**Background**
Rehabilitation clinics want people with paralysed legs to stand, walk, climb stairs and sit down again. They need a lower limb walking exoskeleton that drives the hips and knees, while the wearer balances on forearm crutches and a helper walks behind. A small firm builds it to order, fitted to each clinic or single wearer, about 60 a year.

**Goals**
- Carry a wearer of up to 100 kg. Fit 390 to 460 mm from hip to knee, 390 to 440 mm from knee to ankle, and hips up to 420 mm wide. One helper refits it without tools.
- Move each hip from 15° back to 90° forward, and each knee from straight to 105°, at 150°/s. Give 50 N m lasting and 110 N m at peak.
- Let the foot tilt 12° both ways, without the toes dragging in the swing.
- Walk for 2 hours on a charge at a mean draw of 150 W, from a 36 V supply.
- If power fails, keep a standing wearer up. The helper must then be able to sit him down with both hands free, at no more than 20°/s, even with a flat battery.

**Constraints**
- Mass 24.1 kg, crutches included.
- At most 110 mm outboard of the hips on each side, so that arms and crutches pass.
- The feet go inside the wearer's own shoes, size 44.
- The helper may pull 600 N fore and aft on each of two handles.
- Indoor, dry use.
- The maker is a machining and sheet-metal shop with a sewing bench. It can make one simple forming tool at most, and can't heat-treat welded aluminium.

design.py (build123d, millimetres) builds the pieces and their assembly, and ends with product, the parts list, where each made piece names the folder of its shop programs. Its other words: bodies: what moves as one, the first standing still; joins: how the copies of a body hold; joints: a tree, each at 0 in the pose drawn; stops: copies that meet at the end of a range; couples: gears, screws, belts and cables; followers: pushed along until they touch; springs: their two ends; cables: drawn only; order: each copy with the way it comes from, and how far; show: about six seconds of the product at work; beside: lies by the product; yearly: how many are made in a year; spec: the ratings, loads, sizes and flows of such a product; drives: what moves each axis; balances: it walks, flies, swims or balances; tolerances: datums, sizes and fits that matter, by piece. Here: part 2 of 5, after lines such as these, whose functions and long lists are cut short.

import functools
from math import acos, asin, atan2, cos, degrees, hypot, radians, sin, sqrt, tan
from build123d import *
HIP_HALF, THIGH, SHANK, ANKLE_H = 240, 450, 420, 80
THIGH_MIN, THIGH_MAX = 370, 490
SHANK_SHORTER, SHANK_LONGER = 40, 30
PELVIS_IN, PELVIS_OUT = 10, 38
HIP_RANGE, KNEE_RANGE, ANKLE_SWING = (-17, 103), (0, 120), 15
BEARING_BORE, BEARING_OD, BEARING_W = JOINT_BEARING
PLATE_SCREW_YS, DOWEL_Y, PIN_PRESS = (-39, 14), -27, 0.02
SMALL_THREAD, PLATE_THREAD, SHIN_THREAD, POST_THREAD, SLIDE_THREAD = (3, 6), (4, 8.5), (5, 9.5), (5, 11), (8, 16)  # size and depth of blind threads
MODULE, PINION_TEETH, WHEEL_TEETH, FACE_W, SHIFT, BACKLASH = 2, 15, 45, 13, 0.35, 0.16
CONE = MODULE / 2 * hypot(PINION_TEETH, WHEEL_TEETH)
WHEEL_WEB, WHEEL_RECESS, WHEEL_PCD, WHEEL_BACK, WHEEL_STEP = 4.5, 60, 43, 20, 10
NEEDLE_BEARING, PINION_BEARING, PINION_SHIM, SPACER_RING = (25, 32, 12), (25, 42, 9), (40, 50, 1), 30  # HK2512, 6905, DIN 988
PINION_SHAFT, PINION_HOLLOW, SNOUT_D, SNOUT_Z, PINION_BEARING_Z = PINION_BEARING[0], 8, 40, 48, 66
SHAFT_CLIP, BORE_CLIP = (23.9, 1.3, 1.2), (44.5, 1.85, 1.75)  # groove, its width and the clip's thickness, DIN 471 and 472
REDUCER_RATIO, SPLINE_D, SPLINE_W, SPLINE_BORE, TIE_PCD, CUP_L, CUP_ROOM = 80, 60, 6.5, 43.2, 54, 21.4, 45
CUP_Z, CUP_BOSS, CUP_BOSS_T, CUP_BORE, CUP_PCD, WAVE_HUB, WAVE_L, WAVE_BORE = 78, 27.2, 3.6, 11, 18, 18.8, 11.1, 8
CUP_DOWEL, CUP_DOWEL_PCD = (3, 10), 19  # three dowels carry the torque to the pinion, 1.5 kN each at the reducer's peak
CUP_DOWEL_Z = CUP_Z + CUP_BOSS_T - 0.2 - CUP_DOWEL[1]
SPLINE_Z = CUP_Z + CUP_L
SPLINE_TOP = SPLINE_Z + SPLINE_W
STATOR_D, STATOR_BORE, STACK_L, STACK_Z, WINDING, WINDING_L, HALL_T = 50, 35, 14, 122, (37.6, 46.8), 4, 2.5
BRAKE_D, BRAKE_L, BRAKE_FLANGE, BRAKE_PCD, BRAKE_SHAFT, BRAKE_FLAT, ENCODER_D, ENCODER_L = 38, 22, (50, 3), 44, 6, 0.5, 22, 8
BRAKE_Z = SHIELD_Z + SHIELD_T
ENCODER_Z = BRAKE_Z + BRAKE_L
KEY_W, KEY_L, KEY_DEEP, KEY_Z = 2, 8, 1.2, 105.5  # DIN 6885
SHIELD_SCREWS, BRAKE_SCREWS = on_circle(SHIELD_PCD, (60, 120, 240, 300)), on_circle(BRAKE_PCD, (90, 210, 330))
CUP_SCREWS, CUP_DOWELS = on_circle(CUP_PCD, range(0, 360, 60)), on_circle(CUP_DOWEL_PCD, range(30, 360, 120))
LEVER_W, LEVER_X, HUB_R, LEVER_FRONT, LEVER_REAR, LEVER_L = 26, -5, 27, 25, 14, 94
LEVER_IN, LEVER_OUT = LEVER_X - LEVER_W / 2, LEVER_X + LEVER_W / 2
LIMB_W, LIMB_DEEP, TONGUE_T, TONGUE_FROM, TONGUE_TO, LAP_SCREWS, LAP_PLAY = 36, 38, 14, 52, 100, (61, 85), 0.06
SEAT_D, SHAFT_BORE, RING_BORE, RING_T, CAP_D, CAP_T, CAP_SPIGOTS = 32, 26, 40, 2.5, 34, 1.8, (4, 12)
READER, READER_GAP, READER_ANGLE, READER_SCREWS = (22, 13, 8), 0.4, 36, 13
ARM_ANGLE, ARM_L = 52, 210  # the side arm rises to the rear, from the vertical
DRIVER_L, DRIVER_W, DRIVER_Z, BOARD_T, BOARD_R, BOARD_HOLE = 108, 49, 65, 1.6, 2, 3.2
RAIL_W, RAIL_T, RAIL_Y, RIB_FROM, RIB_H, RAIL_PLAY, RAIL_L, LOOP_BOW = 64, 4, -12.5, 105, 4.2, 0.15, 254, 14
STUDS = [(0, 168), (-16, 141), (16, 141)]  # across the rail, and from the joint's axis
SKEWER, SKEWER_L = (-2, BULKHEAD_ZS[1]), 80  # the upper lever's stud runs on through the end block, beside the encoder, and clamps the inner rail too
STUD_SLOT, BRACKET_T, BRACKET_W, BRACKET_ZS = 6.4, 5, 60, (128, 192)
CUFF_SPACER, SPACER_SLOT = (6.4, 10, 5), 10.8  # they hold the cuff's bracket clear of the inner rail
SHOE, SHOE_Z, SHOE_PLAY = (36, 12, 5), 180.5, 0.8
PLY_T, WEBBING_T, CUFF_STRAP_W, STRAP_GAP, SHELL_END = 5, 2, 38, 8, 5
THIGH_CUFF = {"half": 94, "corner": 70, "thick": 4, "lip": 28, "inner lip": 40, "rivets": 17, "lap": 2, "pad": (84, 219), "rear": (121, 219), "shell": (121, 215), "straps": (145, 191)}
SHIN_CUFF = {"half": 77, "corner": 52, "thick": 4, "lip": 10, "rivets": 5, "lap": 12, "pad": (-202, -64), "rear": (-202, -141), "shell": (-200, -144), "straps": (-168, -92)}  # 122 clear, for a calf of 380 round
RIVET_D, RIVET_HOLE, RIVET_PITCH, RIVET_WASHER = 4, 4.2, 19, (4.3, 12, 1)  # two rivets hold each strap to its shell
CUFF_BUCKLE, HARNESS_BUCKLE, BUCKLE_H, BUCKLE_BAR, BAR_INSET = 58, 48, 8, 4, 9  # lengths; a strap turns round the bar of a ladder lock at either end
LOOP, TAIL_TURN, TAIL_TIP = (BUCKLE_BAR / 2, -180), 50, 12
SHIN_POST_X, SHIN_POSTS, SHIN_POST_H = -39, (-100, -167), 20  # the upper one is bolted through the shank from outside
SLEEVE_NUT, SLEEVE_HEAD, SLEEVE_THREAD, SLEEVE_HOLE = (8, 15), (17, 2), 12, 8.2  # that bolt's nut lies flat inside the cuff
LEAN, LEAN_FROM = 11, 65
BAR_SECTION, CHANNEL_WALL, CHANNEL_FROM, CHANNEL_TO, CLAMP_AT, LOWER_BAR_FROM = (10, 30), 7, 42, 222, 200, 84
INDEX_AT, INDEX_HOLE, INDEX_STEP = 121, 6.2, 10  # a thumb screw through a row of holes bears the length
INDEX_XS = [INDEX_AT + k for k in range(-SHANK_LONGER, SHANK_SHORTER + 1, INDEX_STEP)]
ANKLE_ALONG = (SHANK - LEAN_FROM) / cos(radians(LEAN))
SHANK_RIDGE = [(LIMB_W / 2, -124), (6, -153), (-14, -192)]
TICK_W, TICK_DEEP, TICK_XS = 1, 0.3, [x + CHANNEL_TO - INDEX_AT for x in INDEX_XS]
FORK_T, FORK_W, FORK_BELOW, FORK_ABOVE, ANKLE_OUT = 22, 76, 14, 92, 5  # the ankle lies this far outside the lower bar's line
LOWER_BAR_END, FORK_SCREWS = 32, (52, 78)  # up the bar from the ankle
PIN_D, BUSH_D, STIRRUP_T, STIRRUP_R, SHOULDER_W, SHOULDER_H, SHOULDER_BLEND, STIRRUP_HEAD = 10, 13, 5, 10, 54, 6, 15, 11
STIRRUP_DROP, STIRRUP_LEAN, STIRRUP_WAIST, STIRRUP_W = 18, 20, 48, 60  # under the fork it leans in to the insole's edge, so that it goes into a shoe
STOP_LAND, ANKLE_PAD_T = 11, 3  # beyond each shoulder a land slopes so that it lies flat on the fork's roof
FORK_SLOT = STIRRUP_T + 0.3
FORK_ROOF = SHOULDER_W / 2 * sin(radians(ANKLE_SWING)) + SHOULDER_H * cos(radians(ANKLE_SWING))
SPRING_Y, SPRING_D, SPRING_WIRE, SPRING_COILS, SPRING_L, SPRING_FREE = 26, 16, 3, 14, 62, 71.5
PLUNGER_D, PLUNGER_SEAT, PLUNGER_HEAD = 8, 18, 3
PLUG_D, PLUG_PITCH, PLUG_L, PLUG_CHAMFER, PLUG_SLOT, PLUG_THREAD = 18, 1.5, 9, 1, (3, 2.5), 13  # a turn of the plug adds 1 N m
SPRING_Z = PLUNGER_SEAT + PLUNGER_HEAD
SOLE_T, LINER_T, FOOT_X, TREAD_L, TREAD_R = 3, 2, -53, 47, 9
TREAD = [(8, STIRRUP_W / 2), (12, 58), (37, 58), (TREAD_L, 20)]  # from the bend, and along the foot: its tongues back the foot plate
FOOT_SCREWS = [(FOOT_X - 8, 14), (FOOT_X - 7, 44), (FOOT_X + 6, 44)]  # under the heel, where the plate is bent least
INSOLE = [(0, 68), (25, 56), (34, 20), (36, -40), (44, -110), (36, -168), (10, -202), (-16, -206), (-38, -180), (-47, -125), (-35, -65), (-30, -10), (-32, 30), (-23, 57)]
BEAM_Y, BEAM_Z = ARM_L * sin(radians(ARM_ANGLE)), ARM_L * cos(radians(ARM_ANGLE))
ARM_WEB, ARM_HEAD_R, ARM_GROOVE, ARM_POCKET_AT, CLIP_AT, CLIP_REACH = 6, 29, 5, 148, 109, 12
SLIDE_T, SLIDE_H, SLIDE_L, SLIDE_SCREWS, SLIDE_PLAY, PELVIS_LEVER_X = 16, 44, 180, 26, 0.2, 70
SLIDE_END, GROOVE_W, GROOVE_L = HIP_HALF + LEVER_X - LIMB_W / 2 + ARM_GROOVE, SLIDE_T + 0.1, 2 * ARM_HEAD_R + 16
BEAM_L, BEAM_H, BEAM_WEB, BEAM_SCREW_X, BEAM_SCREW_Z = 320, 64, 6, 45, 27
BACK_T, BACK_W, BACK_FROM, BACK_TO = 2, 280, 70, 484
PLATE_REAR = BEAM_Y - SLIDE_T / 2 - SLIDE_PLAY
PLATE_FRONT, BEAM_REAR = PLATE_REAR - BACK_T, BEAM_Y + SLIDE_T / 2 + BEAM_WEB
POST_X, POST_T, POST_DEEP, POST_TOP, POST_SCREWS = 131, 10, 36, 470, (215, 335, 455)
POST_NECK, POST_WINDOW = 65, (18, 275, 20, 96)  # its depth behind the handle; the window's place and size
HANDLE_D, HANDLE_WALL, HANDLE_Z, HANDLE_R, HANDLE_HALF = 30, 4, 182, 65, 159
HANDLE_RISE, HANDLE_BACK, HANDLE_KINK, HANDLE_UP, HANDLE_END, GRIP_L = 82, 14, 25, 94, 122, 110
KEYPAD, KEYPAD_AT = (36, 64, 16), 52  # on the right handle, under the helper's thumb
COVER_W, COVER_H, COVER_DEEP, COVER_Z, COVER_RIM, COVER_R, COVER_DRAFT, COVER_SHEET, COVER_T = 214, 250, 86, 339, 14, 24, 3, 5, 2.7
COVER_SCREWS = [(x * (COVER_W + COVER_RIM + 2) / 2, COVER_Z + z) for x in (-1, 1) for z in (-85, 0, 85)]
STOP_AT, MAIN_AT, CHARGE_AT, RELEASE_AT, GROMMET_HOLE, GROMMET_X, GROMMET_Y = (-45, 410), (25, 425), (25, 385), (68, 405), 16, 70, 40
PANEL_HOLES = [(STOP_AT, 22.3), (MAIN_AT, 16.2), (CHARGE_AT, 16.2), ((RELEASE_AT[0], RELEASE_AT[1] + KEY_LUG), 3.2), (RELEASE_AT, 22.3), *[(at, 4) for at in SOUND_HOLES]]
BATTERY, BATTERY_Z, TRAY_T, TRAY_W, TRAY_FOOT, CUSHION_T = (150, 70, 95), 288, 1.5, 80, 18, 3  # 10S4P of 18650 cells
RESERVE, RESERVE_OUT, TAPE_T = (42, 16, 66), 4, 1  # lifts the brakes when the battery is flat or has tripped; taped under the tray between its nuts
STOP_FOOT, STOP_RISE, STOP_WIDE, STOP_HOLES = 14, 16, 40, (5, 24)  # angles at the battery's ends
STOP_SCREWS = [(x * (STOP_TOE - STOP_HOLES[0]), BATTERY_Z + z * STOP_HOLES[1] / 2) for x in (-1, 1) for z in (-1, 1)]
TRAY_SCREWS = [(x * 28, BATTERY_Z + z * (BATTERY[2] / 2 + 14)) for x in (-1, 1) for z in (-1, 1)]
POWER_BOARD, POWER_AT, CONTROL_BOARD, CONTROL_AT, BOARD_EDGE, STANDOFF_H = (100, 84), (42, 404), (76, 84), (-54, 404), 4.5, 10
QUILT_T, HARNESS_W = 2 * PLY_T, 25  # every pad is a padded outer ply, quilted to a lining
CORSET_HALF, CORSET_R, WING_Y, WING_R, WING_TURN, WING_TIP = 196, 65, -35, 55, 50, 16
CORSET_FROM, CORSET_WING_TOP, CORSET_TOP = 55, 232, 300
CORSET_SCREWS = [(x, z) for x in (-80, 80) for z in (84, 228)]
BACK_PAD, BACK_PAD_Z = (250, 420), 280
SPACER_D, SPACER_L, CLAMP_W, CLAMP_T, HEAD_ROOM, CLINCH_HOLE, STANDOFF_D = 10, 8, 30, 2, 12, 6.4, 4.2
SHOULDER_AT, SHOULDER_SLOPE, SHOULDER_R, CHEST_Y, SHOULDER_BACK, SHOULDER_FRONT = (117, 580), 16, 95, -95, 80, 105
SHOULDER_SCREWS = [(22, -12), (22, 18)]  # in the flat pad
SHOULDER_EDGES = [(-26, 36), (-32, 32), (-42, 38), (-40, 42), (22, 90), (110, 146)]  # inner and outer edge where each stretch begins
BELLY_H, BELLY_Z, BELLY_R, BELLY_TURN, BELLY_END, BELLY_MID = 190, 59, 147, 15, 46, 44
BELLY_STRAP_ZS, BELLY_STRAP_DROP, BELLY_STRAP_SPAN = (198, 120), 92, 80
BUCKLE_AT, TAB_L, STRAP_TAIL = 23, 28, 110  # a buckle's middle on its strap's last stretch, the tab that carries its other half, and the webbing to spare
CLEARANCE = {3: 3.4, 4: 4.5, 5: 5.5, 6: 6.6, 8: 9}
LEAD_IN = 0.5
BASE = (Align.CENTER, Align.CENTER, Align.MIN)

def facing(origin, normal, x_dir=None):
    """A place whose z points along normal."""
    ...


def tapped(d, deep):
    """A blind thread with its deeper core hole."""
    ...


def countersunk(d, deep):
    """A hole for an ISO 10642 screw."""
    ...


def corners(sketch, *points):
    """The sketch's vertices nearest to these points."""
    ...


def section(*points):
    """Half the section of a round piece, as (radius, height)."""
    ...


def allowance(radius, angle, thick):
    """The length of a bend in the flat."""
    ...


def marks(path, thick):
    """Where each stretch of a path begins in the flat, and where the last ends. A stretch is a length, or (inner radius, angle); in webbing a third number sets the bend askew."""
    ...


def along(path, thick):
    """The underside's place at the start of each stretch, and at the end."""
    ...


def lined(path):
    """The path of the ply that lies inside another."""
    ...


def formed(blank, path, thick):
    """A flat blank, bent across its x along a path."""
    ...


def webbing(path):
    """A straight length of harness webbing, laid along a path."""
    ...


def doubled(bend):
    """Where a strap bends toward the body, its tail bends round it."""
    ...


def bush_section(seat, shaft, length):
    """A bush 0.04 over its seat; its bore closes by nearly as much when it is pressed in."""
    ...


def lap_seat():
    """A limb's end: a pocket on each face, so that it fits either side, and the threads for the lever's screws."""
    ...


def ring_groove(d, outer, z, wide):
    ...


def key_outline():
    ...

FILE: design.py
def bearing_balls(size):
    bore, od, wide = size
    pitch, r = (bore + od) / 4, (od - bore) / 8
    with BuildPart() as balls:
        revolve(section((pitch - 0.5, wide / 2 - 0.6), (pitch + 0.5, wide / 2 - 0.6), (pitch + 0.5, wide / 2 + r + 0.3), (pitch - 0.5, wide / 2 + r + 0.3)), Axis.Z)
        with Locations((0, 0, wide / 2)):
            with PolarLocations(pitch, 14):
                Sphere(r)
    return balls.part


def make_needle_cup():
    bore, od, wide = NEEDLE_BEARING
    with BuildPart() as cup:
        revolve(section((bore / 2 + 0.6, 0), (od / 2 - 0.5, 0), (od / 2, 0.5), (od / 2, wide - 0.5), (od / 2 - 0.5, wide), (bore / 2 + 0.6, wide)), Axis.Z)
        ring_groove(bore, od - 2, 1, wide - 2)
    return cup.part


def make_needles():
    bore, od, wide = NEEDLE_BEARING
    pitch = (bore + od - 2) / 4
    with BuildPart() as needles:
        revolve(section((pitch - 0.3, 1.1), (pitch + 0.3, 1.1), (pitch + 0.3, wide - 1.1), (pitch - 0.3, wide - 1.1)), Axis.Z)
        with Locations((0, 0, wide / 2)):
            with PolarLocations(pitch, 20):
                Cylinder((od - 2 - bore) / 4 - 0.01, wide - 4)
    return needles.part


def circlip(bore, outer, thick):
    with BuildPart() as clip:
        with BuildSketch():
            Circle(outer / 2)
            Circle(bore / 2, mode=Mode.SUBTRACT)
            Rectangle(4, outer, align=(Align.CENTER, Align.MIN), mode=Mode.SUBTRACT)
        extrude(amount=thick)
    return clip.part


def on_back_cone(teeth, height, scale=1.0):
    """(radius, distance from the apex) at a height over the pitch cone."""
    pitch = asin(MODULE * teeth / 2 / CONE)
    return scale * (CONE * sin(pitch) + height * cos(pitch)), scale * (CONE * cos(pitch) - height * sin(pitch))


def bevel_tooth(teeth, shift):
    """A straight tooth toward +x, with the involute of its back cone."""
    pitch, pressure = asin(MODULE * teeth / 2 / CONE), radians(20)
    r = MODULE * teeth / 2 / cos(pitch)
    base, tip, root = r * cos(pressure), r + MODULE * (1 + shift), r - MODULE * (1.25 - shift) - 0.6
    half = (MODULE * (radians(90) + 2 * shift * tan(pressure)) - BACKLASH / 2) / (2 * r)

    def flank(radius, side):
        roll = acos(min(base / radius, 1))
        turn = half + tan(pressure) - pressure - tan(roll) + roll
        x, z = on_back_cone(teeth, radius * cos(turn) - r)
        return Vector(x, side * radius * sin(turn), z)

    start = max(base + 0.05, root + 0.6)
    ends = []
    for scale in (1, 1 - FACE_W / CONE):
        left, right = ([flank(k, side) * scale for k in (root, start, (start + tip) / 2 - 0.3, tip)] for side in (1, -1))
        ends.append(Wire([Edge.make_line(left[0], left[1]), Edge.make_three_point_arc(*left[1:]), Edge.make_line(left[3], right[3]),
                          Edge.make_three_point_arc(*right[:0:-1]), Edge.make_line(right[1], right[0]), Edge.make_line(right[0], left[0])]))
    return Solid.make_loft(ends, ruled=True)


def root_cone(teeth, shift):
    return [on_back_cone(teeth, -MODULE * (1.25 - shift), scale) for scale in (0.99 - FACE_W / CONE, 1.005)]


def make_bevel_wheel():
    (r0, z0), (r1, z1) = root_cone(WHEEL_TEETH, -SHIFT)
    back, web, bore = WHEEL_BACK, LEVER_OUT + WHEEL_WEB, BEARING_BORE / 2
    with BuildPart() as wheel:
        revolve(section((bore, LEVER_OUT), (HUB_R, LEVER_OUT), (HUB_R, WHEEL_STEP), (r0, WHEEL_STEP), (r0, z0), (r1, z1), (r1 - 1, back),
                        (WHEEL_RECESS / 2, back), (WHEEL_RECESS / 2, web), (bore, web)), Axis.Z)
        with PolarLocations(0, WHEEL_TEETH, 180 / WHEEL_TEETH):
            add(bevel_tooth(WHEEL_TEETH, -SHIFT))
        with PolarLocations(WHEEL_PCD / 2, 6, 30):
            Hole(CLEARANCE[6] / 2)
    return wheel.part


def make_bevel_pinion():
    """In one piece with its shaft, whose ground face is the needles' race."""
    (r0, z0), (r1, z1) = root_cone(PINION_TEETH, SHIFT)
    shaft, pilot, top = PINION_SHAFT / 2, CUP_BORE / 2 - 0.01, CUP_Z + CUP_BOSS_T - 0.6
    with BuildPart() as pinion:
        revolve(section((0, z0), (r0, z0), (r1, z1), (shaft, z1 + 0.5), (shaft, CUP_Z - LEAD_IN), (shaft - LEAD_IN, CUP_Z), (pilot, CUP_Z), (pilot, top - 0.3), (pilot - 0.3, top), (0, top)), Axis.Z)
        with PolarLocations(0, PINION_TEETH):
            add(bevel_tooth(PINION_TEETH, SHIFT))
        ring_groove(SHAFT_CLIP[0], PINION_SHAFT + 1, PINION_BEARING_Z - SHAFT_CLIP[1], SHAFT_CLIP[1])
        with Locations((0, 0, top)):
            Hole(PINION_HOLLOW / 2, top - z0 - 6)
        with Locations(*[(x, y, CUP_Z) for x, y in CUP_SCREWS]):
            Hole(2, 10)
        with Locations(*[(x, y, CUP_Z) for x, y in CUP_DOWELS]):
            Hole((CUP_DOWEL[0] - PIN_PRESS) / 2, CUP_Z - CUP_DOWEL_Z)
    return pinion.part


def make_circular_spline():
    with BuildPart() as spline:
        with Locations((0, 0, SPLINE_Z)):
            Cylinder(SPLINE_D / 2 - 0.01, SPLINE_W, align=BASE)
        chamfer(spline.edges().filter_by(GeomType.CIRCLE), 0.4)
        with Locations((0, 0, SPLINE_TOP)):
            Hole(SPLINE_BORE / 2)
            with PolarLocations(TIE_PCD / 2, 12, 15):
                Hole(1.75)
    return spline.part


def make_flexspline():
    r, boss, z = SPLINE_BORE / 2 - 0.2, CUP_BOSS / 2, CUP_Z
    with BuildPart() as cup:
        revolve(section((CUP_BORE / 2, z), (boss, z), (boss, z + 0.3), (r - 2, z + 0.3), (r - 0.3, z + 2), (r - 0.3, SPLINE_Z - 0.5), (r, SPLINE_Z), (r, SPLINE_TOP), (r - 0.8, SPLINE_TOP),
                        (r - 0.8, z + 2.3), (r - 2.3, z + 0.8), (boss, z + 0.8), (boss, z + CUP_BOSS_T), (CUP_BORE / 2, z + CUP_BOSS_T)), Axis.Z)
        with Locations(*[(x, y, z + CUP_BOSS_T) for x, y in CUP_SCREWS]):
            Hole(CLEARANCE[4] / 2, CUP_BOSS_T)
        with Locations(*[(x, y, z + CUP_BOSS_T) for x, y in CUP_DOWELS]):
            Hole(CUP_DOWEL[0] / 2 + 0.01, CUP_BOSS_T)
    return cup.part


def make_wave_generator():
    r, z = SPLINE_BORE / 2 - 1.1, SPLINE_Z
    with BuildPart() as plug:
        revolve(section((WAVE_BORE / 2, z), (r, z), (r, SPLINE_TOP - 0.3), (WAVE_HUB / 2, SPLINE_TOP - 0.3), (WAVE_HUB / 2, z + WAVE_L), (WAVE_BORE / 2, z + WAVE_L)), Axis.Z)
        ring_groove(2 * r - 8, 2 * r - 3, SPLINE_TOP - 2, 2)  # between the races of its thin bearing
        with Locations((0, 0, z)):
            Box(WAVE_BORE / 2 + 1, KEY_W, WAVE_L, align=(Align.MIN, Align.CENTER, Align.MIN), mode=Mode.SUBTRACT)
    return plug.part


def make_rotor_key():
    with BuildPart() as key:
        extrude(key_outline(), KEY_W)
    return key.part


def make_motor_stator():
    """The stack, its end windings, and the board with three Hall sensors and a thermistor."""
    (inner, outer), top = (d / 2 for d in WINDING), STACK_Z + STACK_L
    with BuildPart() as stator:
        revolve(section((inner, STACK_Z - WINDING_L), (outer, STACK_Z - WINDING_L), (outer, STACK_Z), (STATOR_D / 2, STACK_Z), (STATOR_D / 2, top), (outer, top), (outer, top + WINDING_L + HALL_T),
                        (inner, top + WINDING_L + HALL_T), (inner, top), (STATOR_BORE / 2, top), (STATOR_BORE / 2, STACK_Z), (inner, STACK_Z)), Axis.Z)
    return stator.part


def make_brake():
    """Magnet, springs and armature in one case, with a flange."""
    r, (flange, thick), hole = BRAKE_D / 2, BRAKE_FLANGE, BRAKE_SHAFT / 2 + 1
    with BuildPart() as brake:
        revolve(section((hole, BRAKE_Z), (flange / 2, BRAKE_Z), (flange / 2, BRAKE_Z + thick), (r, BRAKE_Z + thick), (r, ENCODER_Z), (hole, ENCODER_Z)), Axis.Z)
        ring_groove(BRAKE_SHAFT, BRAKE_D - 6, BRAKE_Z + thick + 0.4, 4.2)
        with Locations(*[(x, y, BRAKE_Z + thick) for x, y in BRAKE_SCREWS]):
            Hole(CLEARANCE[3] / 2, thick)
    return brake.part


def flatted_disc(d, z, thick):
    """Its bore fits the rotor shaft's flat."""
    with BuildPart() as disc:
        with BuildSketch(Plane.XY.offset(z)):
            Circle(d / 2)
            Circle(BRAKE_SHAFT / 2, mode=Mode.SUBTRACT)
            with Locations((BRAKE_SHAFT / 2 - BRAKE_FLAT + 0.01, 0)):
                Rectangle(1, BRAKE_SHAFT, align=(Align.MIN, Align.CENTER))
        extrude(amount=thick)
    return disc.part


def make_motor_encoder():
    r, z = ENCODER_D / 2, ENCODER_Z
    with BuildPart() as encoder:
        revolve(section((BRAKE_SHAFT / 2 + 1, z), (r, z), (r, z + ENCODER_L), (0, z + ENCODER_L), (0, z + ENCODER_L - 1.5), (r - 2, z + ENCODER_L - 1.5), (r - 2, z + 2), (BRAKE_SHAFT / 2 + 1, z + 2)), Axis.Z)
    return encoder.part


def make_encoder_ring():
    with BuildPart() as ring:
        revolve(section((RING_BORE / 2, LEVER_IN - RING_T), (HUB_R, LEVER_IN - RING_T), (HUB_R, LEVER_IN), (RING_BORE / 2, LEVER_IN)), Axis.Z)
    return ring.part


def make_encoder_reader():
    with BuildPart() as reader:
        with BuildSketch():
            RectangleRounded(READER[0], READER[1], 2)
        extrude(amount=READER[2])
        with Locations(*[(x * READER_SCREWS / 2, 0, READER[2]) for x in (-1, 1)]):
            countersunk(3, READER[2])
    return reader.part


# ---------------------------------------------------------------- thigh slide and cuffs


def thigh_rail(slots, pin, wide):
    """x runs down the thigh from the hip's axis. A slot is (across, lowest, highest) of the pins that run in it, and its ends stop them."""
    with BuildPart() as rail:
        with BuildSketch():
            with Locations((RIB_FROM + RAIL_L / 2, 0)):
                RectangleRounded(RAIL_L, RAIL_W, 5)
            for y, low, high in slots:
                with Locations(((THIGH_MIN + THIGH_MAX - low - high) / 2, y)):
                    SlotOverall(THIGH_MAX - THIGH_MIN + high - low + pin, wide, mode=Mode.SUBTRACT)
        extrude(amount=RAIL_T)
        with Locations(*[(z, y) for y, z in STUDS]):
            Hole(CLEARANCE[6] / 2)
    return rail.part


def make_thigh_rail():
    return thigh_rail([(y, z, z) for y, z in [SKEWER, *STUDS[1:]]], 6, STUD_SLOT)


def make_inner_thigh_rail():
    return thigh_rail([(y, z, z if y else SKEWER[1]) for y, z in STUDS], SPACER_SLOT, SPACER_SLOT)


def make_cuff_bracket():
    """It stands on three spacers, so that the inner rail slides under it. Its window keeps the clamp shoe from turning."""
    low, high = BRACKET_ZS
    with BuildPart() as bracket:
        with BuildSketch():
            with Locations((0, (low + high) / 2)):
                RectangleRounded(BRACKET_W, high - low, 6)
            with Locations((0, SHOE_Z)):
                RectangleRounded(SHOE[0] - 2 * SKEWER[0] + SHOE_PLAY, SHOE[1] + SHOE_PLAY, 2, mode=Mode.SUBTRACT)
        extrude(amount=BRACKET_T)
        with Locations(*STUDS):
            Hole(CLEARANCE[6] / 2)
    return bracket.part


def clamp_shoe_blank():
    with BuildSketch() as blank:
        with Locations((SHOE_Z - SKEWER[1], 0)):
            RectangleRounded(SHOE[1], SHOE[0], 2.5)
    return blank.sketch


def make_clamp_shoe():
    """The upper lever draws it onto the inner rail: shut, the two rails bear sideways moments as a pair, and open, both slide.."""
    with BuildPart() as shoe:
        extrude(clamp_shoe_blank(), SHOE[2])
        Hole(3)
    return shoe.part


def cuff_flat(cuff):
    return 2 * (cuff["half"] - cuff["corner"])


def shell_path(cuff):
    """From the outer lip round the back of the leg. The thigh's shell ends at its inner rear corner, so that nothing hard lies between the legs."""
    r, flat = cuff["corner"] - cuff["thick"], cuff_flat(cuff)
    inner = [(r, cuff["inner lip"])] if "inner lip" in cuff else [(r, 90), flat, (r, cuff["lip"])]
    return [SHELL_END, (r, cuff["lip"]), flat, (r, 90), flat, *inner, SHELL_END]


def pad_path(cuff):
    bend, flat = (cuff["corner"] - cuff["thick"] - WEBBING_T - PLY_T, 90), cuff_flat(cuff)
    return [flat / 2 - 1, bend, flat, bend, flat, bend, flat, bend, flat / 2 - 1]


def strap_path(cuff, long=False):
    """From the tail's tip round the buckle's bar to the inside of the shell's lip; the long strap runs on between the legs."""
    r, flat = cuff["corner"] - cuff["thick"] - WEBBING_T, cuff_flat(cuff)
    beside = (flat - CUFF_BUCKLE) / 2 + BAR_INSET
    return [TAIL_TIP, doubled((r, TAIL_TURN)), beside, LOOP, beside, *([(r, 90), flat] if long else []), (r, 90), cuff["lap"]]


def rivet_holes(x, zs):
    with Locations(*[(x, z + k * RIVET_PITCH / 2) for z in zs for k in (-1, 1)]):
        Circle(RIVET_HOLE / 2, mode=Mode.SUBTRACT)


def shell_blank(cuff, holes, tab=None):
    """A band behind the leg, with a tab at each side for a strap that lies above it. Holes are (along the flat blank, height, diameter)."""
    xs, (low, high) = marks(shell_path(cuff), cuff["thick"]), cuff["shell"]
    rivets = allowance(cuff["corner"] - cuff["thick"], cuff["rivets"], cuff["thick"])
    with BuildSketch() as blank:
        with Locations((xs[-1] / 2, (low + high) / 2)):
            Rectangle(xs[-1], high - low)
        if tab:
            wide = xs[3] - 5
            with Locations(*[(x, (low + tab) / 2) for x in (wide / 2, xs[-1] - wide / 2)]):
                Rectangle(wide, tab - low)
        fillet(blank.vertices(), SHELL_END - 1)
        for x in (xs[2] - rivets, xs[-3] + rivets):
            rivet_holes(x, cuff["straps"])
        for x, z, d in holes:
            with Locations((x, z)):
                Circle(d / 2, mode=Mode.SUBTRACT)
    return blank.sketch


def thigh_shell_blank():
    """Its holes are mirrored about its middle, so that, turned over, it fits the other leg."""
    seat, middle = sum(marks(shell_path(THIGH_CUFF), THIGH_CUFF["thick"])[2:4]) / 2, sum(THIGH_CUFF["shell"]) / 2
    return shell_blank(THIGH_CUFF, sorted({(seat + y, middle + k * (z - middle), CLEARANCE[6]) for y, z in STUDS for k in (-1, 1)}))


def shin_shell_blank():
    """Both sides are drilled, so that it fits either leg."""
    xs = marks(shell_path(SHIN_CUFF), SHIN_CUFF["thick"])
    return shell_blank(SHIN_CUFF, [((xs[k] + xs[k + 1]) / 2, z, d) for k in (2, 6) for z, d in zip(SHIN_POSTS, (SLEEVE_HOLE, CLEARANCE[5]))], SHIN_CUFF["straps"][1] + CUFF_STRAP_W / 2)


def pad_blank(cuff, path):
    """Open at the front, and cut away behind the knee."""
    xs = marks(path, PLY_T)
    heights = [cuff["rear"] if k in (4, 5) else cuff["pad"] for k in range(len(xs))]
    with BuildSketch() as blank:
        Polygon(*[(x, h[0]) for x, h in zip(xs, heights)], *[(x, h[1]) for x, h in zip(xs, heights)][::-1], align=None)
        fillet(blank.vertices().group_by(Axis.X)[0] + blank.vertices().group_by(Axis.X)[-1], 6)
    return blank.sketch


def strip_blank(length, width):
    with BuildSketch() as blank:
        Rectangle(length, width, align=(Align.MIN, Align.CENTER))
    return blank.sketch


def cuff_strap_blank(cuff, long=False):
    path = strap_path(cuff, long)
    xs = marks(path, WEBBING_T)
    with BuildSketch() as blank:
        add(strip_blank(xs[-1], CUFF_STRAP_W))
        rivet_holes(xs[-2] - allowance(path[-2][0], cuff["rivets"], WEBBING_T), [0])
    return blank.sketch


def make_thigh_shell():
    with BuildPart() as shell:
        add(formed(thigh_shell_blank(), shell_path(THIGH_CUFF), THIGH_CUFF["thick"]))
    return shell.part


def make_shin_shell():
    with BuildPart() as shell:
        add(formed(shin_shell_blank(), shell_path(SHIN_CUFF), SHIN_CUFF["thick"]))
    return shell.part


def cuff_ply(cuff, path):
    with BuildPart() as ply:
        add(formed(pad_blank(cuff, path), path, PLY_T))
    return ply.part


def make_thigh_pad():
    return cuff_ply(THIGH_CUFF, pad_path(THIGH_CUFF))


def make_thigh_lining():
    return cuff_ply(THIGH_CUFF, lined(pad_path(THIGH_CUFF)))


def make_shin_pad():
    return cuff_ply(SHIN_CUFF, pad_path(SHIN_CUFF))


def make_shin_lining():
    return cuff_ply(SHIN_CUFF, lined(pad_path(SHIN_CUFF)))


def cuff_strap(cuff, long=False):
    with BuildPart() as strap:
        add(formed(cuff_strap_blank(cuff, long), strap_path(cuff, long), WEBBING_T))
    return strap.part


def make_thigh_strap():
    return cuff_strap(THIGH_CUFF)


def make_long_thigh_strap():
    return cuff_strap(THIGH_CUFF, long=True)


def make_shin_strap():
    return cuff_strap(SHIN_CUFF)


# ---------------------------------------------------------------- shank, ankle and foot

LEANING = Pos(0, 0, -LEAN_FROM) * Rot(0, LEAN, 0)  # -z runs down the lower bar


def on_bar(out, down):
    """(x, z) of a point beside the lower bar's middle line."""
    point = (LEANING * Pos(out, 0, -down)).position
    return point.X, point.Z


def shank_channel():
    with BuildSketch() as channel:
        with Locations((0, -CHANNEL_FROM)):
            RectangleRounded(BAR_SECTION[1] + RAIL_PLAY, CHANNEL_TO - CHANNEL_FROM + 20, 6.5, align=(Align.CENTER, Align.MAX))
    return channel.sketch


def upper_shank_outline():
    floor, wall, half = -BAR_SECTION[0] / 2, -BAR_SECTION[0] / 2 - CHANNEL_WALL, LIMB_W / 2
    with BuildSketch(Plane.XZ) as outline:
        Polygon((half, -TONGUE_FROM), (-half, -TONGUE_FROM), (-half, SHIN_POSTS[0]), on_bar(wall, CHANNEL_FROM), on_bar(wall, CHANNEL_TO), on_bar(-floor - 1, CHANNEL_TO), on_bar(-floor - 1, CLAMP_AT - 25), *SHANK_RIDGE[::-1], align=None)
        with Locations(*[(SHIN_POST_X, z) for z in SHIN_POSTS]):  # posts for the cuff
            Rectangle(30, SHIN_POST_H, align=(Align.MIN, Align.CENTER))
        with Locations((SHIN_POST_X, SHIN_POSTS[1])):
            Rectangle(10, 2 * SHIN_POST_H, align=(Align.MIN, Align.MAX))
        fillet(corners(outline, (-half, SHIN_POSTS[0] + SHIN_POST_H / 2), (-23, SHIN_POSTS[0] - SHIN_POST_H / 2), (-30, SHIN_POSTS[1] + SHIN_POST_H / 2)), 6.5)
        fillet(corners(outline, *SHANK_RIDGE, on_bar(-floor - 1, CLAMP_AT - 25)), 40)
        fillet(corners(outline, (half, -TONGUE_FROM), (-half, -TONGUE_FROM)), 3)
    return outline.sketch


def make_upper_shank():
    floor = -BAR_SECTION[0] / 2
    with BuildPart() as shank:
        extrude(upper_shank_outline(), LIMB_DEEP / 2, both=True)
        lap_seat()
        with BuildSketch(Plane(LEANING * Plane.YZ.offset(floor).location)):  # channel for the lower bar
            add(shank_channel())
        extrude(amount=50, mode=Mode.SUBTRACT)
        with Locations(*[LEANING * facing((floor, 0, -x), (1, 0, 0)) for x in (INDEX_AT, CLAMP_AT)]):
            Hole(3, 2 * CHANNEL_WALL)
        upper, lower = (facing((SHIN_POST_X, 0, z), (-1, 0, 0)) for z in SHIN_POSTS)
        with Locations(upper):
            CounterBoreHole(CLEARANCE[6] / 2, SLEEVE_HOLE / 2, SLEEVE_THREAD)
        with Locations(lower):
            tapped(*SHIN_THREAD)
    return shank.part


def lower_bar_outline():
    with BuildSketch() as outline:
        with Locations((LOWER_BAR_FROM, 0)):
            RectangleRounded(ANKLE_ALONG - LOWER_BAR_END - LOWER_BAR_FROM, BAR_SECTION[1], 6, align=(Align.MIN, Align.CENTER))
    return outline.sketch


def make_lower_shank():
    """x runs down the bar."""
    thick, wide = BAR_SECTION
    with BuildPart() as bar:
        with BuildSketch():
            add(lower_bar_outline())
            with Locations((CLAMP_AT + (SHANK_SHORTER - SHANK_LONGER) / 2, 0)):
                SlotOverall(SHANK_SHORTER + SHANK_LONGER + 6, STUD_SLOT, mode=Mode.SUBTRACT)
        extrude(amount=thick)
        with Locations(*[(x, 0) for x in INDEX_XS]):
            Hole(INDEX_HOLE / 2)
        with Locations(*[(ANKLE_ALONG - x, 0, thick) for x in FORK_SCREWS]):
            countersunk(6, thick)
        with Locations(*[(x, side * wide / 2, thick / 2) for x in TICK_XS for side in (-1, 1)]):  # length scale
            Box(TICK_W, 2 * TICK_DEEP, thick, mode=Mode.SUBTRACT)
    return bar.part


def fork_side():
    """Seen along the ankle's axis. Its lower edges rise as far as the stirrup swings."""
    tip = FORK_BELOW / cos(radians(ANKLE_SWING))
    edge = FORK_W / 2 * tan(radians(ANKLE_SWING)) - tip
    with BuildSketch() as side:
        Polygon((0, -tip), (FORK_W / 2, edge), (FORK_W / 2, FORK_ABOVE), (-FORK_W / 2, FORK_ABOVE), (-FORK_W / 2, edge), align=None)
        fillet(side.vertices().group_by(Axis.Y)[-1], 2)
        fillet(corners(side, (0, -tip)), FORK_BELOW)
        fillet(corners(side, *[(y * FORK_W / 2, edge) for y in (-1, 1)]), 6)
    return side.sketch


BAR_SEAT = Pos(-ANKLE_OUT, 0, 0) * Rot(0, LEAN, 0) * Plane.YZ.offset(-BAR_SECTION[0] / 2).location  # in the fork; y runs up the lower bar


def bar_pocket():
    """Its walls, and not friction, bear the ankle's moment, and its end the weight."""
    with BuildSketch() as pocket:
        with Locations((0, LOWER_BAR_END)):
            RectangleRounded(BAR_SECTION[1] + LAP_PLAY, FORK_ABOVE - LOWER_BAR_END + 12, 5.5, align=(Align.CENTER, Align.MIN))
    return BAR_SEAT * pocket.sketch

def make_ankle_fork():
    with BuildPart() as fork:
        with BuildSketch(Plane.YZ):
            add(fork_side())
        extrude(amount=FORK_T / 2, both=True)
        extrude(bar_pocket(), FORK_T, mode=Mode.SUBTRACT)
        with Locations((0, 0, FORK_ROOF)):  # the roof stops the stirrup's shoulders
            Box(FORK_SLOT, FORK_W, 2 * FORK_BELOW + FORK_ROOF, align=(Align.CENTER, Align.CENTER, Align.MAX), mode=Mode.SUBTRACT)
        with Locations(facing((-FORK_T / 2, 0, 0), (-1, 0, 0))):
            CounterSinkHole(PIN_D / 2, PIN_D / 2 + LEAD_IN, FORK_T, 90)
        with Locations(*[(0, y * SPRING_Y, FORK_ABOVE) for y in (-1, 1)]):
            CounterBoreHole((PLUG_D - PLUG_PITCH) / 2, PLUG_D / 2, PLUG_THREAD, FORK_ABOVE - PLUNGER_SEAT)
            Hole(PLUNGER_D / 2)
        with Locations(*[BAR_SEAT * Pos(0, up) for up in FORK_SCREWS]):
            Hole(3)
    return fork.part


def plunger_section():
    stem, head, c = PLUNGER_D / 2 - 0.025, SPRING_D / 2, LEAD_IN
    return [(0, SHOULDER_H), (stem - c, SHOULDER_H), (stem, SHOULDER_H + c), (stem, PLUNGER_SEAT), (head, PLUNGER_SEAT), (head, SPRING_Z), (0, SPRING_Z)]


def make_spring_plunger():
    with BuildPart() as plunger:
        revolve(section(*plunger_section()), Axis.Z)
    return plunger.part


def make_spring_plug():
    with BuildPart() as plug:
        Cylinder(PLUG_D / 2, PLUG_L, align=BASE)
        chamfer(plug.edges().sort_by(Axis.Z)[0], PLUG_CHAMFER)
        with Locations((0, 0, PLUG_L)):
            Box(PLUG_D, PLUG_SLOT[0], 2 * PLUG_SLOT[1], mode=Mode.SUBTRACT)
    return plug.part


STIRRUP_TOP = STIRRUP_HEAD  # the blank begins this far above the ankle's axis
STIRRUP_SLANT = (ANKLE_H - SOLE_T - STIRRUP_DROP - STIRRUP_T - STIRRUP_R) / cos(radians(STIRRUP_LEAN))
STIRRUP_PATH = [STIRRUP_TOP + STIRRUP_DROP, (STIRRUP_R, STIRRUP_LEAN), STIRRUP_SLANT, (STIRRUP_R, 90 - STIRRUP_LEAN), TREAD_L]
TREAD_HOLES = [(x, side * y) for x, y in FOOT_SCREWS for side in (-1, 1)]  # at both ends, so that it fits either foot


def stirrup_blank(bore=BUSH_D):
    xs, waist, neck = marks(STIRRUP_PATH, STIRRUP_T), STIRRUP_WAIST / 2, STIRRUP_W / 2
    top, wide = STIRRUP_TOP - SHOULDER_H, SHOULDER_W / 2 + STOP_LAND
    head = [(top, SHOULDER_W / 2), (top + STOP_LAND * tan(radians(ANKLE_SWING)), wide), (STIRRUP_TOP + 5, wide), (xs[1] - 5, waist)]
    tread = [(xs[4] + x, y) for x, y in TREAD]
    edge = [*head, (xs[2] + 8, waist), (xs[3] - 6, neck), *tread]
    with BuildSketch() as blank:
        Polygon(*[(x, -y) for x, y in edge], *edge[::-1], align=None)
        for points, radius in ((head[:1], SHOULDER_BLEND), (head[2:], 7), (edge[4:6], 30), (tread, TREAD_R)):
            fillet(corners(blank, *[(x, y * side) for x, y in points for side in (-1, 1)]), radius)
        with Locations((STIRRUP_TOP, 0)):
            Circle(STIRRUP_HEAD)
            Circle(bore / 2, mode=Mode.SUBTRACT)
        fillet(corners(blank, *[(top, side * STIRRUP_HEAD) for side in (-1, 1)]), 6)
    return blank.sketch


STIRRUP_PLACE = facing((STIRRUP_T / 2, 0, STIRRUP_TOP), (-1, 0, 0), (0, 0, -1))  # in the foot
TREAD_X = (STIRRUP_PLACE * along(STIRRUP_PATH, STIRRUP_T)[-2]).position.X


def make_stirrup():
    with BuildPart() as stirrup:
        add(formed(stirrup_blank(), STIRRUP_PATH, STIRRUP_T))
        with Locations(*[STIRRUP_PLACE.inverse() * Pos(x, y, SOLE_T - ANKLE_H) for x, y in TREAD_HOLES]):
            Hole(2, STIRRUP_T + 1)
    return stirrup.part


def make_ankle_bush():
    with BuildPart() as bush:
        revolve(section(*bush_section(BUSH_D, PIN_D, STIRRUP_T)), Axis.Z)
    return bush.part


PIN_HEAD, PIN_GROOVE = (16, 2), (8, FORK_T + 0.2, 1.05)  # for an E-clip DIN 6799 8


def ankle_pin_section():
    r = PIN_D / 2 - 0.02
    return [(0, FORK_T + 3), (r - 1, FORK_T + 3), (r, FORK_T + 2), (r, 0), (PIN_HEAD[0] / 2, 0), (PIN_HEAD[0] / 2, -PIN_HEAD[1]), (0, -PIN_HEAD[1])]


def make_ankle_pin():
    d, z, wide = PIN_GROOVE
    with BuildPart() as pin:
        revolve(section(*ankle_pin_section()), Axis.Z)
        revolve(section((d / 2, z), (PIN_D, z), (PIN_D, z + wide), (d / 2, z + wide)), Axis.Z, mode=Mode.SUBTRACT)
    return pin.part


def make_ankle_pad():
    """Lies between the fork and the ankle bone, and stands above the pin's head.."""
    with BuildPart() as pad:
        with BuildSketch():
            offset(fork_side(), -1)
            Circle(PIN_HEAD[0] / 2 + 0.5, mode=Mode.SUBTRACT)
        extrude(amount=ANKLE_PAD_T)
    return pad.part


def make_ankle_spring():
    with BuildPart() as spring:
        Cylinder(SPRING_D / 2, SPRING_L, align=BASE)
        Hole(SPRING_D / 2 - SPRING_WIRE)
    return spring.part


def insole_blank():
    """Shoe size 44."""
    with BuildSketch() as blank:
        with BuildLine():
            Spline(*[(FOOT_X + x, y) for x, y in INSOLE], periodic=True)
        make_face()
    return blank.sketch


def make_left_foot_plate():
    """Cut from strip that is sold hardened and tempered."""
    with BuildPart() as plate:
        extrude(insole_blank(), SOLE_T, (0, 0, 1))
        with Locations(*[facing((x, y, 0), (0, 0, -1)) for x, y in FOOT_SCREWS]):
            countersunk(4, SOLE_T)
    return plate.part


def make_right_foot_plate():
    return mirror(make_left_foot_plate(), Plane.YZ)


def tread_room():
    edge = [(0, STIRRUP_W / 2), *[(TREAD_X - x, y) for x, y in TREAD]]
    with BuildSketch() as room:
        Polygon(*edge, *[(x, -y) for x, y in edge[::-1]], align=None)
        fillet([v for v in room.vertices() if v.X < TREAD_X], TREAD_R)
        offset(amount=0.5)
    return room.sketch


def make_insole():
    """Fills the plate up round the stirrup."""
    with BuildPart() as insole:
        with BuildSketch():
            add(insole_blank())
            add(tread_room(), mode=Mode.SUBTRACT)
        extrude(amount=STIRRUP_T, dir=(0, 0, 1))
    return insole.part


def make_insole_liner():
    with BuildPart() as liner:
        with BuildSketch():
            add(insole_blank())
            RectangleRounded(-2 * TREAD_X, STIRRUP_W + 3, 1, mode=Mode.SUBTRACT)  # the stirrup rises here
        extrude(amount=LINER_T, dir=(0, 0, 1))
    return liner.part


# ---------------------------------------------------------------- pelvis and back

ARM_END = Pos(0, 0, -ARM_L) * Rot(-ARM_ANGLE, 0, 0)  # its z stands upright on the wearer


def make_side_arm():
    with BuildPart() as arm:
        with BuildSketch(Plane.YZ) as outline:
            with Locations((0, -TONGUE_FROM)):
                RectangleRounded(LIMB_DEEP, ARM_L - TONGUE_FROM, 6, align=(Align.CENTER, Align.MAX))
            with Locations((0, -ARM_L)):
                Circle(ARM_HEAD_R)
            fillet(corners(outline, *[(y * LIMB_DEEP / 2, 22 - ARM_L) for y in (-1, 1)]), 20)
        extrude(amount=LIMB_W / 2, both=True)
        lap_seat()
        for side in (-1, 1):
            with BuildSketch(Plane.YZ.offset(side * LIMB_W / 2)):  # lightening pocket
                with Locations((0, -ARM_POCKET_AT)):
                    RectangleRounded(LIMB_DEEP - 10, 60, 8)
            extrude(amount=(LIMB_W - ARM_WEB) / 2, both=True, mode=Mode.SUBTRACT)
            with Locations(ARM_END * Pos(side * LIMB_W / 2, 0, 0)):  # groove that keys the slide
                Box(2 * ARM_GROOVE, GROOVE_W, GROOVE_L, mode=Mode.SUBTRACT)
        with Locations(*[ARM_END * facing((0, 0, z * SLIDE_SCREWS / 2), (1, 0, 0)) for z in (-1, 1)]):
            Hole(CLEARANCE[8] / 2)
        with Locations(facing((0, LIMB_DEEP / 2, -CLIP_AT), (0, 1, 0))):  # for the looms' clip
            tapped(4, 8)
    return arm.part


def make_pelvis_slide():
    """x runs outward from the wearer's middle."""
    with BuildPart() as slide:
        with BuildSketch():
            with Locations((SLIDE_END - SLIDE_L / 2, 0)):
                Rectangle(SLIDE_L, SLIDE_H)
            with Locations((SLIDE_END - 78, 0)):
                RectangleRounded(96, SLIDE_H - 22, 8, mode=Mode.SUBTRACT)
        extrude(amount=SLIDE_T / 2, both=True)
        with Locations((PELVIS_LEVER_X, 0)):
            Hole(3)
        with Locations(*[facing((SLIDE_END, y * SLIDE_SCREWS / 2, 0), (1, 0, 0)) for y in (-1, 1)]):
            tapped(*SLIDE_THREAD)
    return slide.part


def make_pelvis_beam():
    """A channel that the back plate closes."""
    with BuildPart() as beam:
        with BuildSketch():
            RectangleRounded(BEAM_L, BEAM_H, 4)
            with Locations(*[(side * (PELVIS_LEVER_X + (PELVIS_OUT - PELVIS_IN) / 2), 0) for side in (-1, 1)]):
                SlotOverall(PELVIS_IN + PELVIS_OUT + 6, STUD_SLOT, mode=Mode.SUBTRACT)
            SlotOverall(80, 28, mode=Mode.SUBTRACT)
        extrude(amount=BEAM_REAR - PLATE_REAR)
        Box(BEAM_L, SLIDE_H + SLIDE_PLAY, SLIDE_T + SLIDE_PLAY, align=BASE, mode=Mode.SUBTRACT)
        with GridLocations(2 * BEAM_SCREW_X, 2 * BEAM_SCREW_Z, 2, 2):
            tapped(*POST_THREAD)
        with GridLocations(2 * POST_X, 2 * BEAM_SCREW_Z, 2, 2):
            Hole(CLEARANCE[5] / 2)
    return beam.part


def make_back_post():
    """Stiffens the back plate. The handle is welded into its notch from both sides."""
    beam, low, high = BEAM_REAR - PLATE_REAR, BEAM_Z - BEAM_H / 2, BEAM_Z + BEAM_H / 2 + 4.5
    with BuildPart() as post:
        with BuildSketch() as outline:
            Polygon((beam, low - 2), (POST_DEEP, low - 2), (POST_NECK, high), (POST_NECK, POST_SCREWS[0]), (15, POST_TOP), (0, POST_TOP), (0, HANDLE_Z + HANDLE_D / 2), (HANDLE_D, HANDLE_Z + HANDLE_D / 2), (HANDLE_D, high), (beam, high - 3), align=None)
            fillet(corners(outline, (HANDLE_D, HANDLE_Z + HANDLE_D / 2)), HANDLE_D / 2 - 0.5)
            fillet(corners(outline, (HANDLE_D, high)), 5)
            fillet(corners(outline, (POST_DEEP, low - 2), (15, POST_TOP)), 6)
            with Locations(POST_WINDOW[:2]):
                SlotOverall(POST_WINDOW[3], POST_WINDOW[2], rotation=90, mode=Mode.SUBTRACT)
        extrude(amount=POST_T / 2, both=True)
        with Locations(*[facing((0, z, 0), (-1, 0, 0)) for z in POST_SCREWS]):
            tapped(*POST_THREAD)
        with Locations(*[facing((beam, z, 0), (-1, 0, 0)) for z in (BEAM_Z - BEAM_SCREW_Z, BEAM_Z + BEAM_SCREW_Z)]):
            tapped(*POST_THREAD)
    return post.part


def board_holes(size, at=(0, 0)):
    return [(at[0] + x * (size[0] / 2 - BOARD_EDGE), at[1] + y * (size[1] / 2 - BOARD_EDGE)) for x in (-1, 1) for y in (-1, 1)]


def shoulder_place(side):
    """The flat's origin of a shoulder pad, on the back plate."""
    crest = Pos(side * SHOULDER_AT[0], 0, SHOULDER_AT[1]) * Rot(0, side * SHOULDER_SLOPE, 0)
    return crest * facing((0, PLATE_FRONT, -SHOULDER_R - PLY_T - SHOULDER_BACK), (0, -1, 0), (0, 0, 1))


SHOULDER_BOLTS = [(p.X, p.Z) for side in (1, -1) for x, y in SHOULDER_SCREWS for p in [(shoulder_place(side) * Pos(x, -side * y)).position]]
BEAM_SCREWS = [(x * BEAM_SCREW_X, BEAM_Z + z * BEAM_SCREW_Z) for x in (-1, 1) for z in (-1, 1)]
POST_SHORT_SCREWS = [(x * POST_X, z) for x in (1, -1) for z in POST_SCREWS]
POST_LONG_SCREWS = [(x * POST_X, z) for x in (1, -1) for z in (BEAM_Z - BEAM_SCREW_Z, BEAM_Z + BEAM_SCREW_Z)]
STANDOFFS = board_holes(POWER_BOARD, POWER_AT) + board_holes(CONTROL_BOARD, CONTROL_AT)
HARNESS_SCREWS = CORSET_SCREWS + SHOULDER_BOLTS


def back_plate_blank():
    with BuildSketch() as blank:
        with Locations((0, (BACK_FROM + BACK_TO) / 2)):
            RectangleRounded(BACK_W, BACK_TO - BACK_FROM, 14)
        with Locations(*BEAM_SCREWS, *POST_SHORT_SCREWS, *POST_LONG_SCREWS):
            Circle(CLEARANCE[5] / 2, mode=Mode.SUBTRACT)
        for d, places in ((CLINCH_HOLE, HARNESS_SCREWS), (4, COVER_SCREWS + TRAY_SCREWS + STOP_SCREWS), (STANDOFF_D, STANDOFFS)):  # self-clinching nuts, studs and standoffs
            with Locations(*places):
                Circle(d / 2, mode=Mode.SUBTRACT)
    return blank.sketch


def make_back_plate():
    with BuildPart() as plate:
        extrude(back_plate_blank(), BACK_T)
    return plate.part


def handle_line():
    """The left half of the handle's middle line: out, up, and kinked to the rear at the grip."""
    out, up = Vector(1, 0, 0), Vector(0, sin(radians(HANDLE_BACK)), cos(radians(HANDLE_BACK)))
    rise = out * cos(radians(HANDLE_RISE)) + up * sin(radians(HANDLE_RISE))
    rear = up.cross(out)
    grip = rise * cos(radians(HANDLE_KINK)) + rear * sin(radians(HANDLE_KINK))
    first, second = (HANDLE_R * tan(radians(a / 2)) for a in (HANDLE_RISE, HANDLE_KINK))
    knee = out * (HANDLE_HALF + first)
    kink = knee + rise * (first + HANDLE_UP + second)
    return [knee, kink, kink + grip * (second + HANDLE_END)]


def make_handle():
    left = handle_line()
    with BuildPart() as handle:
        with BuildLine() as line:
            FilletPolyline(*[Vector(-p.X, p.Y, p.Z) for p in left[::-1]], *left, radius=HANDLE_R)
        with BuildSketch(Plane(line.wire() @ 0, z_dir=line.wire() % 0)):
            Circle(HANDLE_D / 2)
            Circle(HANDLE_D / 2 - HANDLE_WALL, mode=Mode.SUBTRACT)
        sweep(path=line.wire())
    return handle.part


def make_grip():
    r = HANDLE_D / 2
    with BuildPart() as grip:
        revolve(section((0, 0), (r, 0), (r, -GRIP_L), (r + 5, -GRIP_L), (r + 5, 4 - GRIP_L), (r + 3, 7 - GRIP_L), (r + 4.5, -GRIP_L / 2), (r + 3.5, 1), (r, 4), (0, 4)), Axis.Z)
    return grip.part


def half_clamp():
    """Half of the keypad's clamp, round a tube that runs along z."""
    r = HANDLE_D / 2
    with BuildSketch() as half:
        Circle(r + 3)
        Rectangle(KEYPAD[0] + 6, 8)
        Circle(r, mode=Mode.SUBTRACT)
        with Locations((0, 0.5)):
            Rectangle(2 * KEYPAD[0], HANDLE_D, align=(Align.CENTER, Align.MAX), mode=Mode.SUBTRACT)
    return half.sketch


def make_keypad():
    """Stand, step, stop and sit keys and a row of charge lamps."""
    wide, long, deep = KEYPAD
    r = HANDLE_D / 2
    with BuildPart() as pod:
        extrude(half_clamp(), long / 4, both=True)
        with BuildSketch():
            with Locations((0, r + deep / 2 + 1)):
                RectangleRounded(wide, deep - 2, 5)
        extrude(amount=long / 2, both=True)
        with BuildSketch(Plane.XZ.offset(-r - deep)):
            with GridLocations(14, 16, 2, 2):
                Circle(5.5)
            with Locations((0, long / 2 - 8)):
                SlotOverall(22, 4)
        extrude(amount=-1.5)
    return pod.part


def make_keypad_clamp():
    """It comes with the keypad, and so do the two screws that draw it shut."""
    with BuildPart() as clamp:
        extrude(half_clamp(), KEYPAD[1] / 4, both=True)
    return clamp.part


def cover_hump(inset):
    """The back cover's box, less inset all round."""
    lean = (COVER_DEEP - inset) * tan(radians(COVER_DRAFT))
    with BuildPart() as hump:
        for z, less in ((0, inset), (COVER_DEEP - inset, inset + lean)):
            with BuildSketch(Plane.XY.offset(z)):
                RectangleRounded(COVER_W - 2 * less, COVER_H - 2 * less, COVER_R - less)
        loft(ruled=True)
        fillet(hump.faces().sort_by(Axis.Z)[-1].edges(), 14 - inset)
    return hump.part


GROMMET_PLACES = [Pos(0, -COVER_H / 2, 0) * Rot(-COVER_DRAFT, 0, 0) * facing((x * GROMMET_X, 0, GROMMET_Y), (0, -1, 0)) for x in (-1, 1)]


def on_cover(x, z):
    return x, z - COVER_Z


def make_back_cover():
    with BuildPart() as cover:
        with BuildSketch():
            RectangleRounded(COVER_W + 2 * COVER_RIM, COVER_H + 2 * COVER_RIM, 6)
        extrude(amount=COVER_T)
        add(cover_hump(0))
        add(cover_hump(COVER_T), mode=Mode.SUBTRACT)
        with Locations(*[on_cover(*at) for at in COVER_SCREWS]):
            Hole(CLEARANCE[5] / 2, 2 * COVER_T)
        for at, d in PANEL_HOLES:
            with Locations((*on_cover(*at), COVER_DEEP)):
                Hole(d / 2, 2 * COVER_T)
        with Locations(*GROMMET_PLACES):
            Hole(GROMMET_HOLE / 2, 2 * COVER_T)
    return cover.part


TRAY_RISE = BATTERY[1] + 0.7 * CUSHION_T - 2 * TRAY_T - TRAY_T
TRAY_PATH = [TRAY_FOOT, (TRAY_T, 90), TRAY_RISE, (TRAY_T, -90), BATTERY[2] + 1 - 2 * TRAY_T, (TRAY_T, -90), TRAY_RISE, (TRAY_T, 90), TRAY_FOOT]
TRAY_SPAN = BATTERY[2] + 1 + 4 * TRAY_T + 2 * TRAY_FOOT


def battery_tray_blank():
    length, inset = marks(TRAY_PATH, TRAY_T)[-1], TRAY_SPAN / 2 - (TRAY_SCREWS[-1][1] - BATTERY_Z)
    with BuildSketch() as blank:
        with Locations((length / 2, 0)):
            RectangleRounded(length, TRAY_W, 4)
            with GridLocations(length - 2 * inset, 2 * TRAY_SCREWS[-1][0], 2, 2):
                Circle(CLEARANCE[4] / 2, mode=Mode.SUBTRACT)
    return blank.sketch


def make_battery_tray():
    with BuildPart() as tray:
        add(formed(battery_tray_blank(), TRAY_PATH, TRAY_T))
    return tray.part


STOP_PATH = [STOP_FOOT, (TRAY_T, 90), STOP_RISE]


def battery_stop_blank():
    length = marks(STOP_PATH, TRAY_T)[-1]
    with BuildSketch() as blank:
        RectangleRounded(length, STOP_WIDE, 3, align=(Align.MIN, Align.CENTER))
        with Locations(*[(STOP_HOLES[0], y * STOP_HOLES[1] / 2) for y in (-1, 1)]):
            Circle(CLEARANCE[4] / 2, mode=Mode.SUBTRACT)
    return blank.sketch


def make_battery_stop():
    with BuildPart() as angle:
        add(formed(battery_stop_blank(), STOP_PATH, TRAY_T))
    return angle.part


def make_battery_cushion():
    with BuildPart() as cushion:
        with BuildSketch():
            RectangleRounded(TRAY_W, BATTERY[2] - 10, 4)
        extrude(amount=CUSHION_T)
    return cushion.part


def make_reserve_cushion():
    """Foam tape, sticky on both faces.."""
    with BuildPart() as cushion:
        with BuildSketch():
            RectangleRounded(RESERVE[0], RESERVE[2], 2)
        extrude(amount=TAPE_T)
    return cushion.part


def bare_board(size):
    with BuildPart() as board:
        with BuildSketch():
            RectangleRounded(*size, BOARD_R)
        extrude(amount=BOARD_T)
        with Locations(*board_holes(size)):
            Hole(BOARD_HOLE / 2)
    return board.part


def make_power_board():
    return bare_board(POWER_BOARD)


def make_control_board():
    return bare_board(CONTROL_BOARD)


# ---------------------------------------------------------------- harness

CORSET_SIDE = PLATE_FRONT - CORSET_R - PLY_T - WING_Y
CORSET_PATH = [WING_TIP, (WING_R, WING_TURN), CORSET_SIDE, (CORSET_R, 90), 2 * (CORSET_HALF - CORSET_R - PLY_T), (CORSET_R, 90), CORSET_SIDE, (WING_R, WING_TURN), WING_TIP]
CORSET_PLACE = facing((-CORSET_HALF, WING_Y, 0), (1, 0, 0), (0, 1, 0)) * along(CORSET_PATH, PLY_T)[2].inverse()


def corset_blank(path):
    xs = marks(path, PLY_T)
    tops = [CORSET_WING_TOP - 50, CORSET_WING_TOP - 30, CORSET_WING_TOP, CORSET_TOP - 25, CORSET_TOP]
    with BuildSketch() as blank:
        Polygon((0, CORSET_FROM), (xs[-1], CORSET_FROM), *list(zip(xs, tops + tops[::-1]))[::-1], align=None)
        fillet(blank.vertices().group_by(Axis.X)[0] + blank.vertices().group_by(Axis.X)[-1], 12)
        with Locations(*[(xs[-1] / 2 + x, z) for x, z in CORSET_SCREWS]):
            Circle(SPACER_D / 2, mode=Mode.SUBTRACT)
    return blank.sketch


def make_corset():
    with BuildPart() as corset:
        add(formed(corset_blank(CORSET_PATH), CORSET_PATH, PLY_T))
    return corset.part


def make_corset_lining():
    with BuildPart() as lining:
        add(formed(corset_blank(lined(CORSET_PATH)), lined(CORSET_PATH), PLY_T))
    return lining.part


def make_back_lining():
    with BuildPart() as lining:
        with BuildSketch():
            RectangleRounded(*BACK_PAD, 45)
        extrude(amount=PLY_T)
    return lining.part


def make_back_pad():
    with BuildPart() as pad:
        add(make_back_lining())
        with Locations(*[(x, z - BACK_PAD_Z) for x, z in HARNESS_SCREWS]):
            Hole(HEAD_ROOM / 2)
    return pad.part


SHOULDER_PATH = [SHOULDER_BACK, (SHOULDER_R, 90), PLATE_FRONT - CHEST_Y - 2 * (SHOULDER_R + PLY_T), (SHOULDER_R, 90), SHOULDER_FRONT]


def shoulder_pad_blank(side, path):
    xs = marks(path, PLY_T)
    with BuildSketch() as blank:
        Polygon(*[(x, -side * e[0]) for x, e in zip(xs, SHOULDER_EDGES)], *[(x, -side * e[1]) for x, e in zip(xs, SHOULDER_EDGES)][::-1], align=None)
        fillet(blank.vertices().group_by(Axis.X)[0] + blank.vertices().group_by(Axis.X)[-1], 12)
        with Locations(*[(x, -side * y) for x, y in SHOULDER_SCREWS]):
            Circle(SPACER_D / 2, mode=Mode.SUBTRACT)
    return blank.sketch


def make_left_shoulder_pad():
    with BuildPart() as pad:
        add(formed(shoulder_pad_blank(1, SHOULDER_PATH), SHOULDER_PATH, PLY_T))
    return pad.part


def make_right_shoulder_pad():
    return mirror(make_left_shoulder_pad(), Plane.XZ)


def make_left_shoulder_lining():
    with BuildPart() as lining:
        add(formed(shoulder_pad_blank(1, lined(SHOULDER_PATH)), lined(SHOULDER_PATH), PLY_T))
    return lining.part


def make_right_shoulder_lining():
    return mirror(make_left_shoulder_lining(), Plane.XZ)


def clamp_plate(span):
    """Squeezes a pad against the back plate, between and round two screws.."""
    with BuildPart() as plate:
        with BuildSketch():
            RectangleRounded(span + CLAMP_W, CLAMP_W, 8)
            with GridLocations(span, 0, 2, 1):
                Circle(CLEARANCE[5] / 2, mode=Mode.SUBTRACT)
        extrude(amount=CLAMP_T)
    return plate.part


def make_corset_clamp():
    return clamp_plate(CORSET_SCREWS[1][1] - CORSET_SCREWS[0][1])


def make_shoulder_clamp():
    return clamp_plate(SHOULDER_SCREWS[1][1] - SHOULDER_SCREWS[0][1])


def slant_of(course, drop):
    return degrees(atan2(drop, marks(course, WEBBING_T)[-1]))


def slanted_path(course, drop):
    """Webbing that falls by drop along a course round the body, turns round its buckle's bar and runs back as a tail."""
    slant = slant_of(course, drop)
    path = [(*step, slant) if isinstance(step, tuple) else step / cos(radians(slant)) for step in [*course[:-1], BUCKLE_AT]]
    path[-1] -= HARNESS_BUCKLE / 2 - BAR_INSET
    back = [path[-1], doubled(path[-2])]
    return [*path, LOOP, *back, STRAP_TAIL - marks(back, WEBBING_T)[-1]]


SIDE_STRAP_PATH = [24, (20, 65), 30, (20, 25), 48]
SIDE_STRAP_Z, SIDE_STRAP_DROP = 432, 268


def side_strap_place(side):
    reach = along(SIDE_STRAP_PATH, WEBBING_T)[-1].position.X
    return facing((side * (CORSET_HALF + WEBBING_T - reach), CHEST_Y + QUILT_T, SIDE_STRAP_Z), (0, 1, 0), (side, 0, 0)) * Rot(0, 0, side * slant_of(SIDE_STRAP_PATH, SIDE_STRAP_DROP))


def side_strap_path(side):
    return slanted_path(SIDE_STRAP_PATH, -side * SIDE_STRAP_DROP)


def make_left_side_strap():
    return webbing(side_strap_path(1))


def make_right_side_strap():
    return mirror(make_left_side_strap(), Plane.XZ)


BELLY_STRAP_PATH = [8, (WING_R + PLY_T, WING_TURN), BELLY_STRAP_SPAN, (20, 90 - BELLY_TURN - WING_TURN), 36]
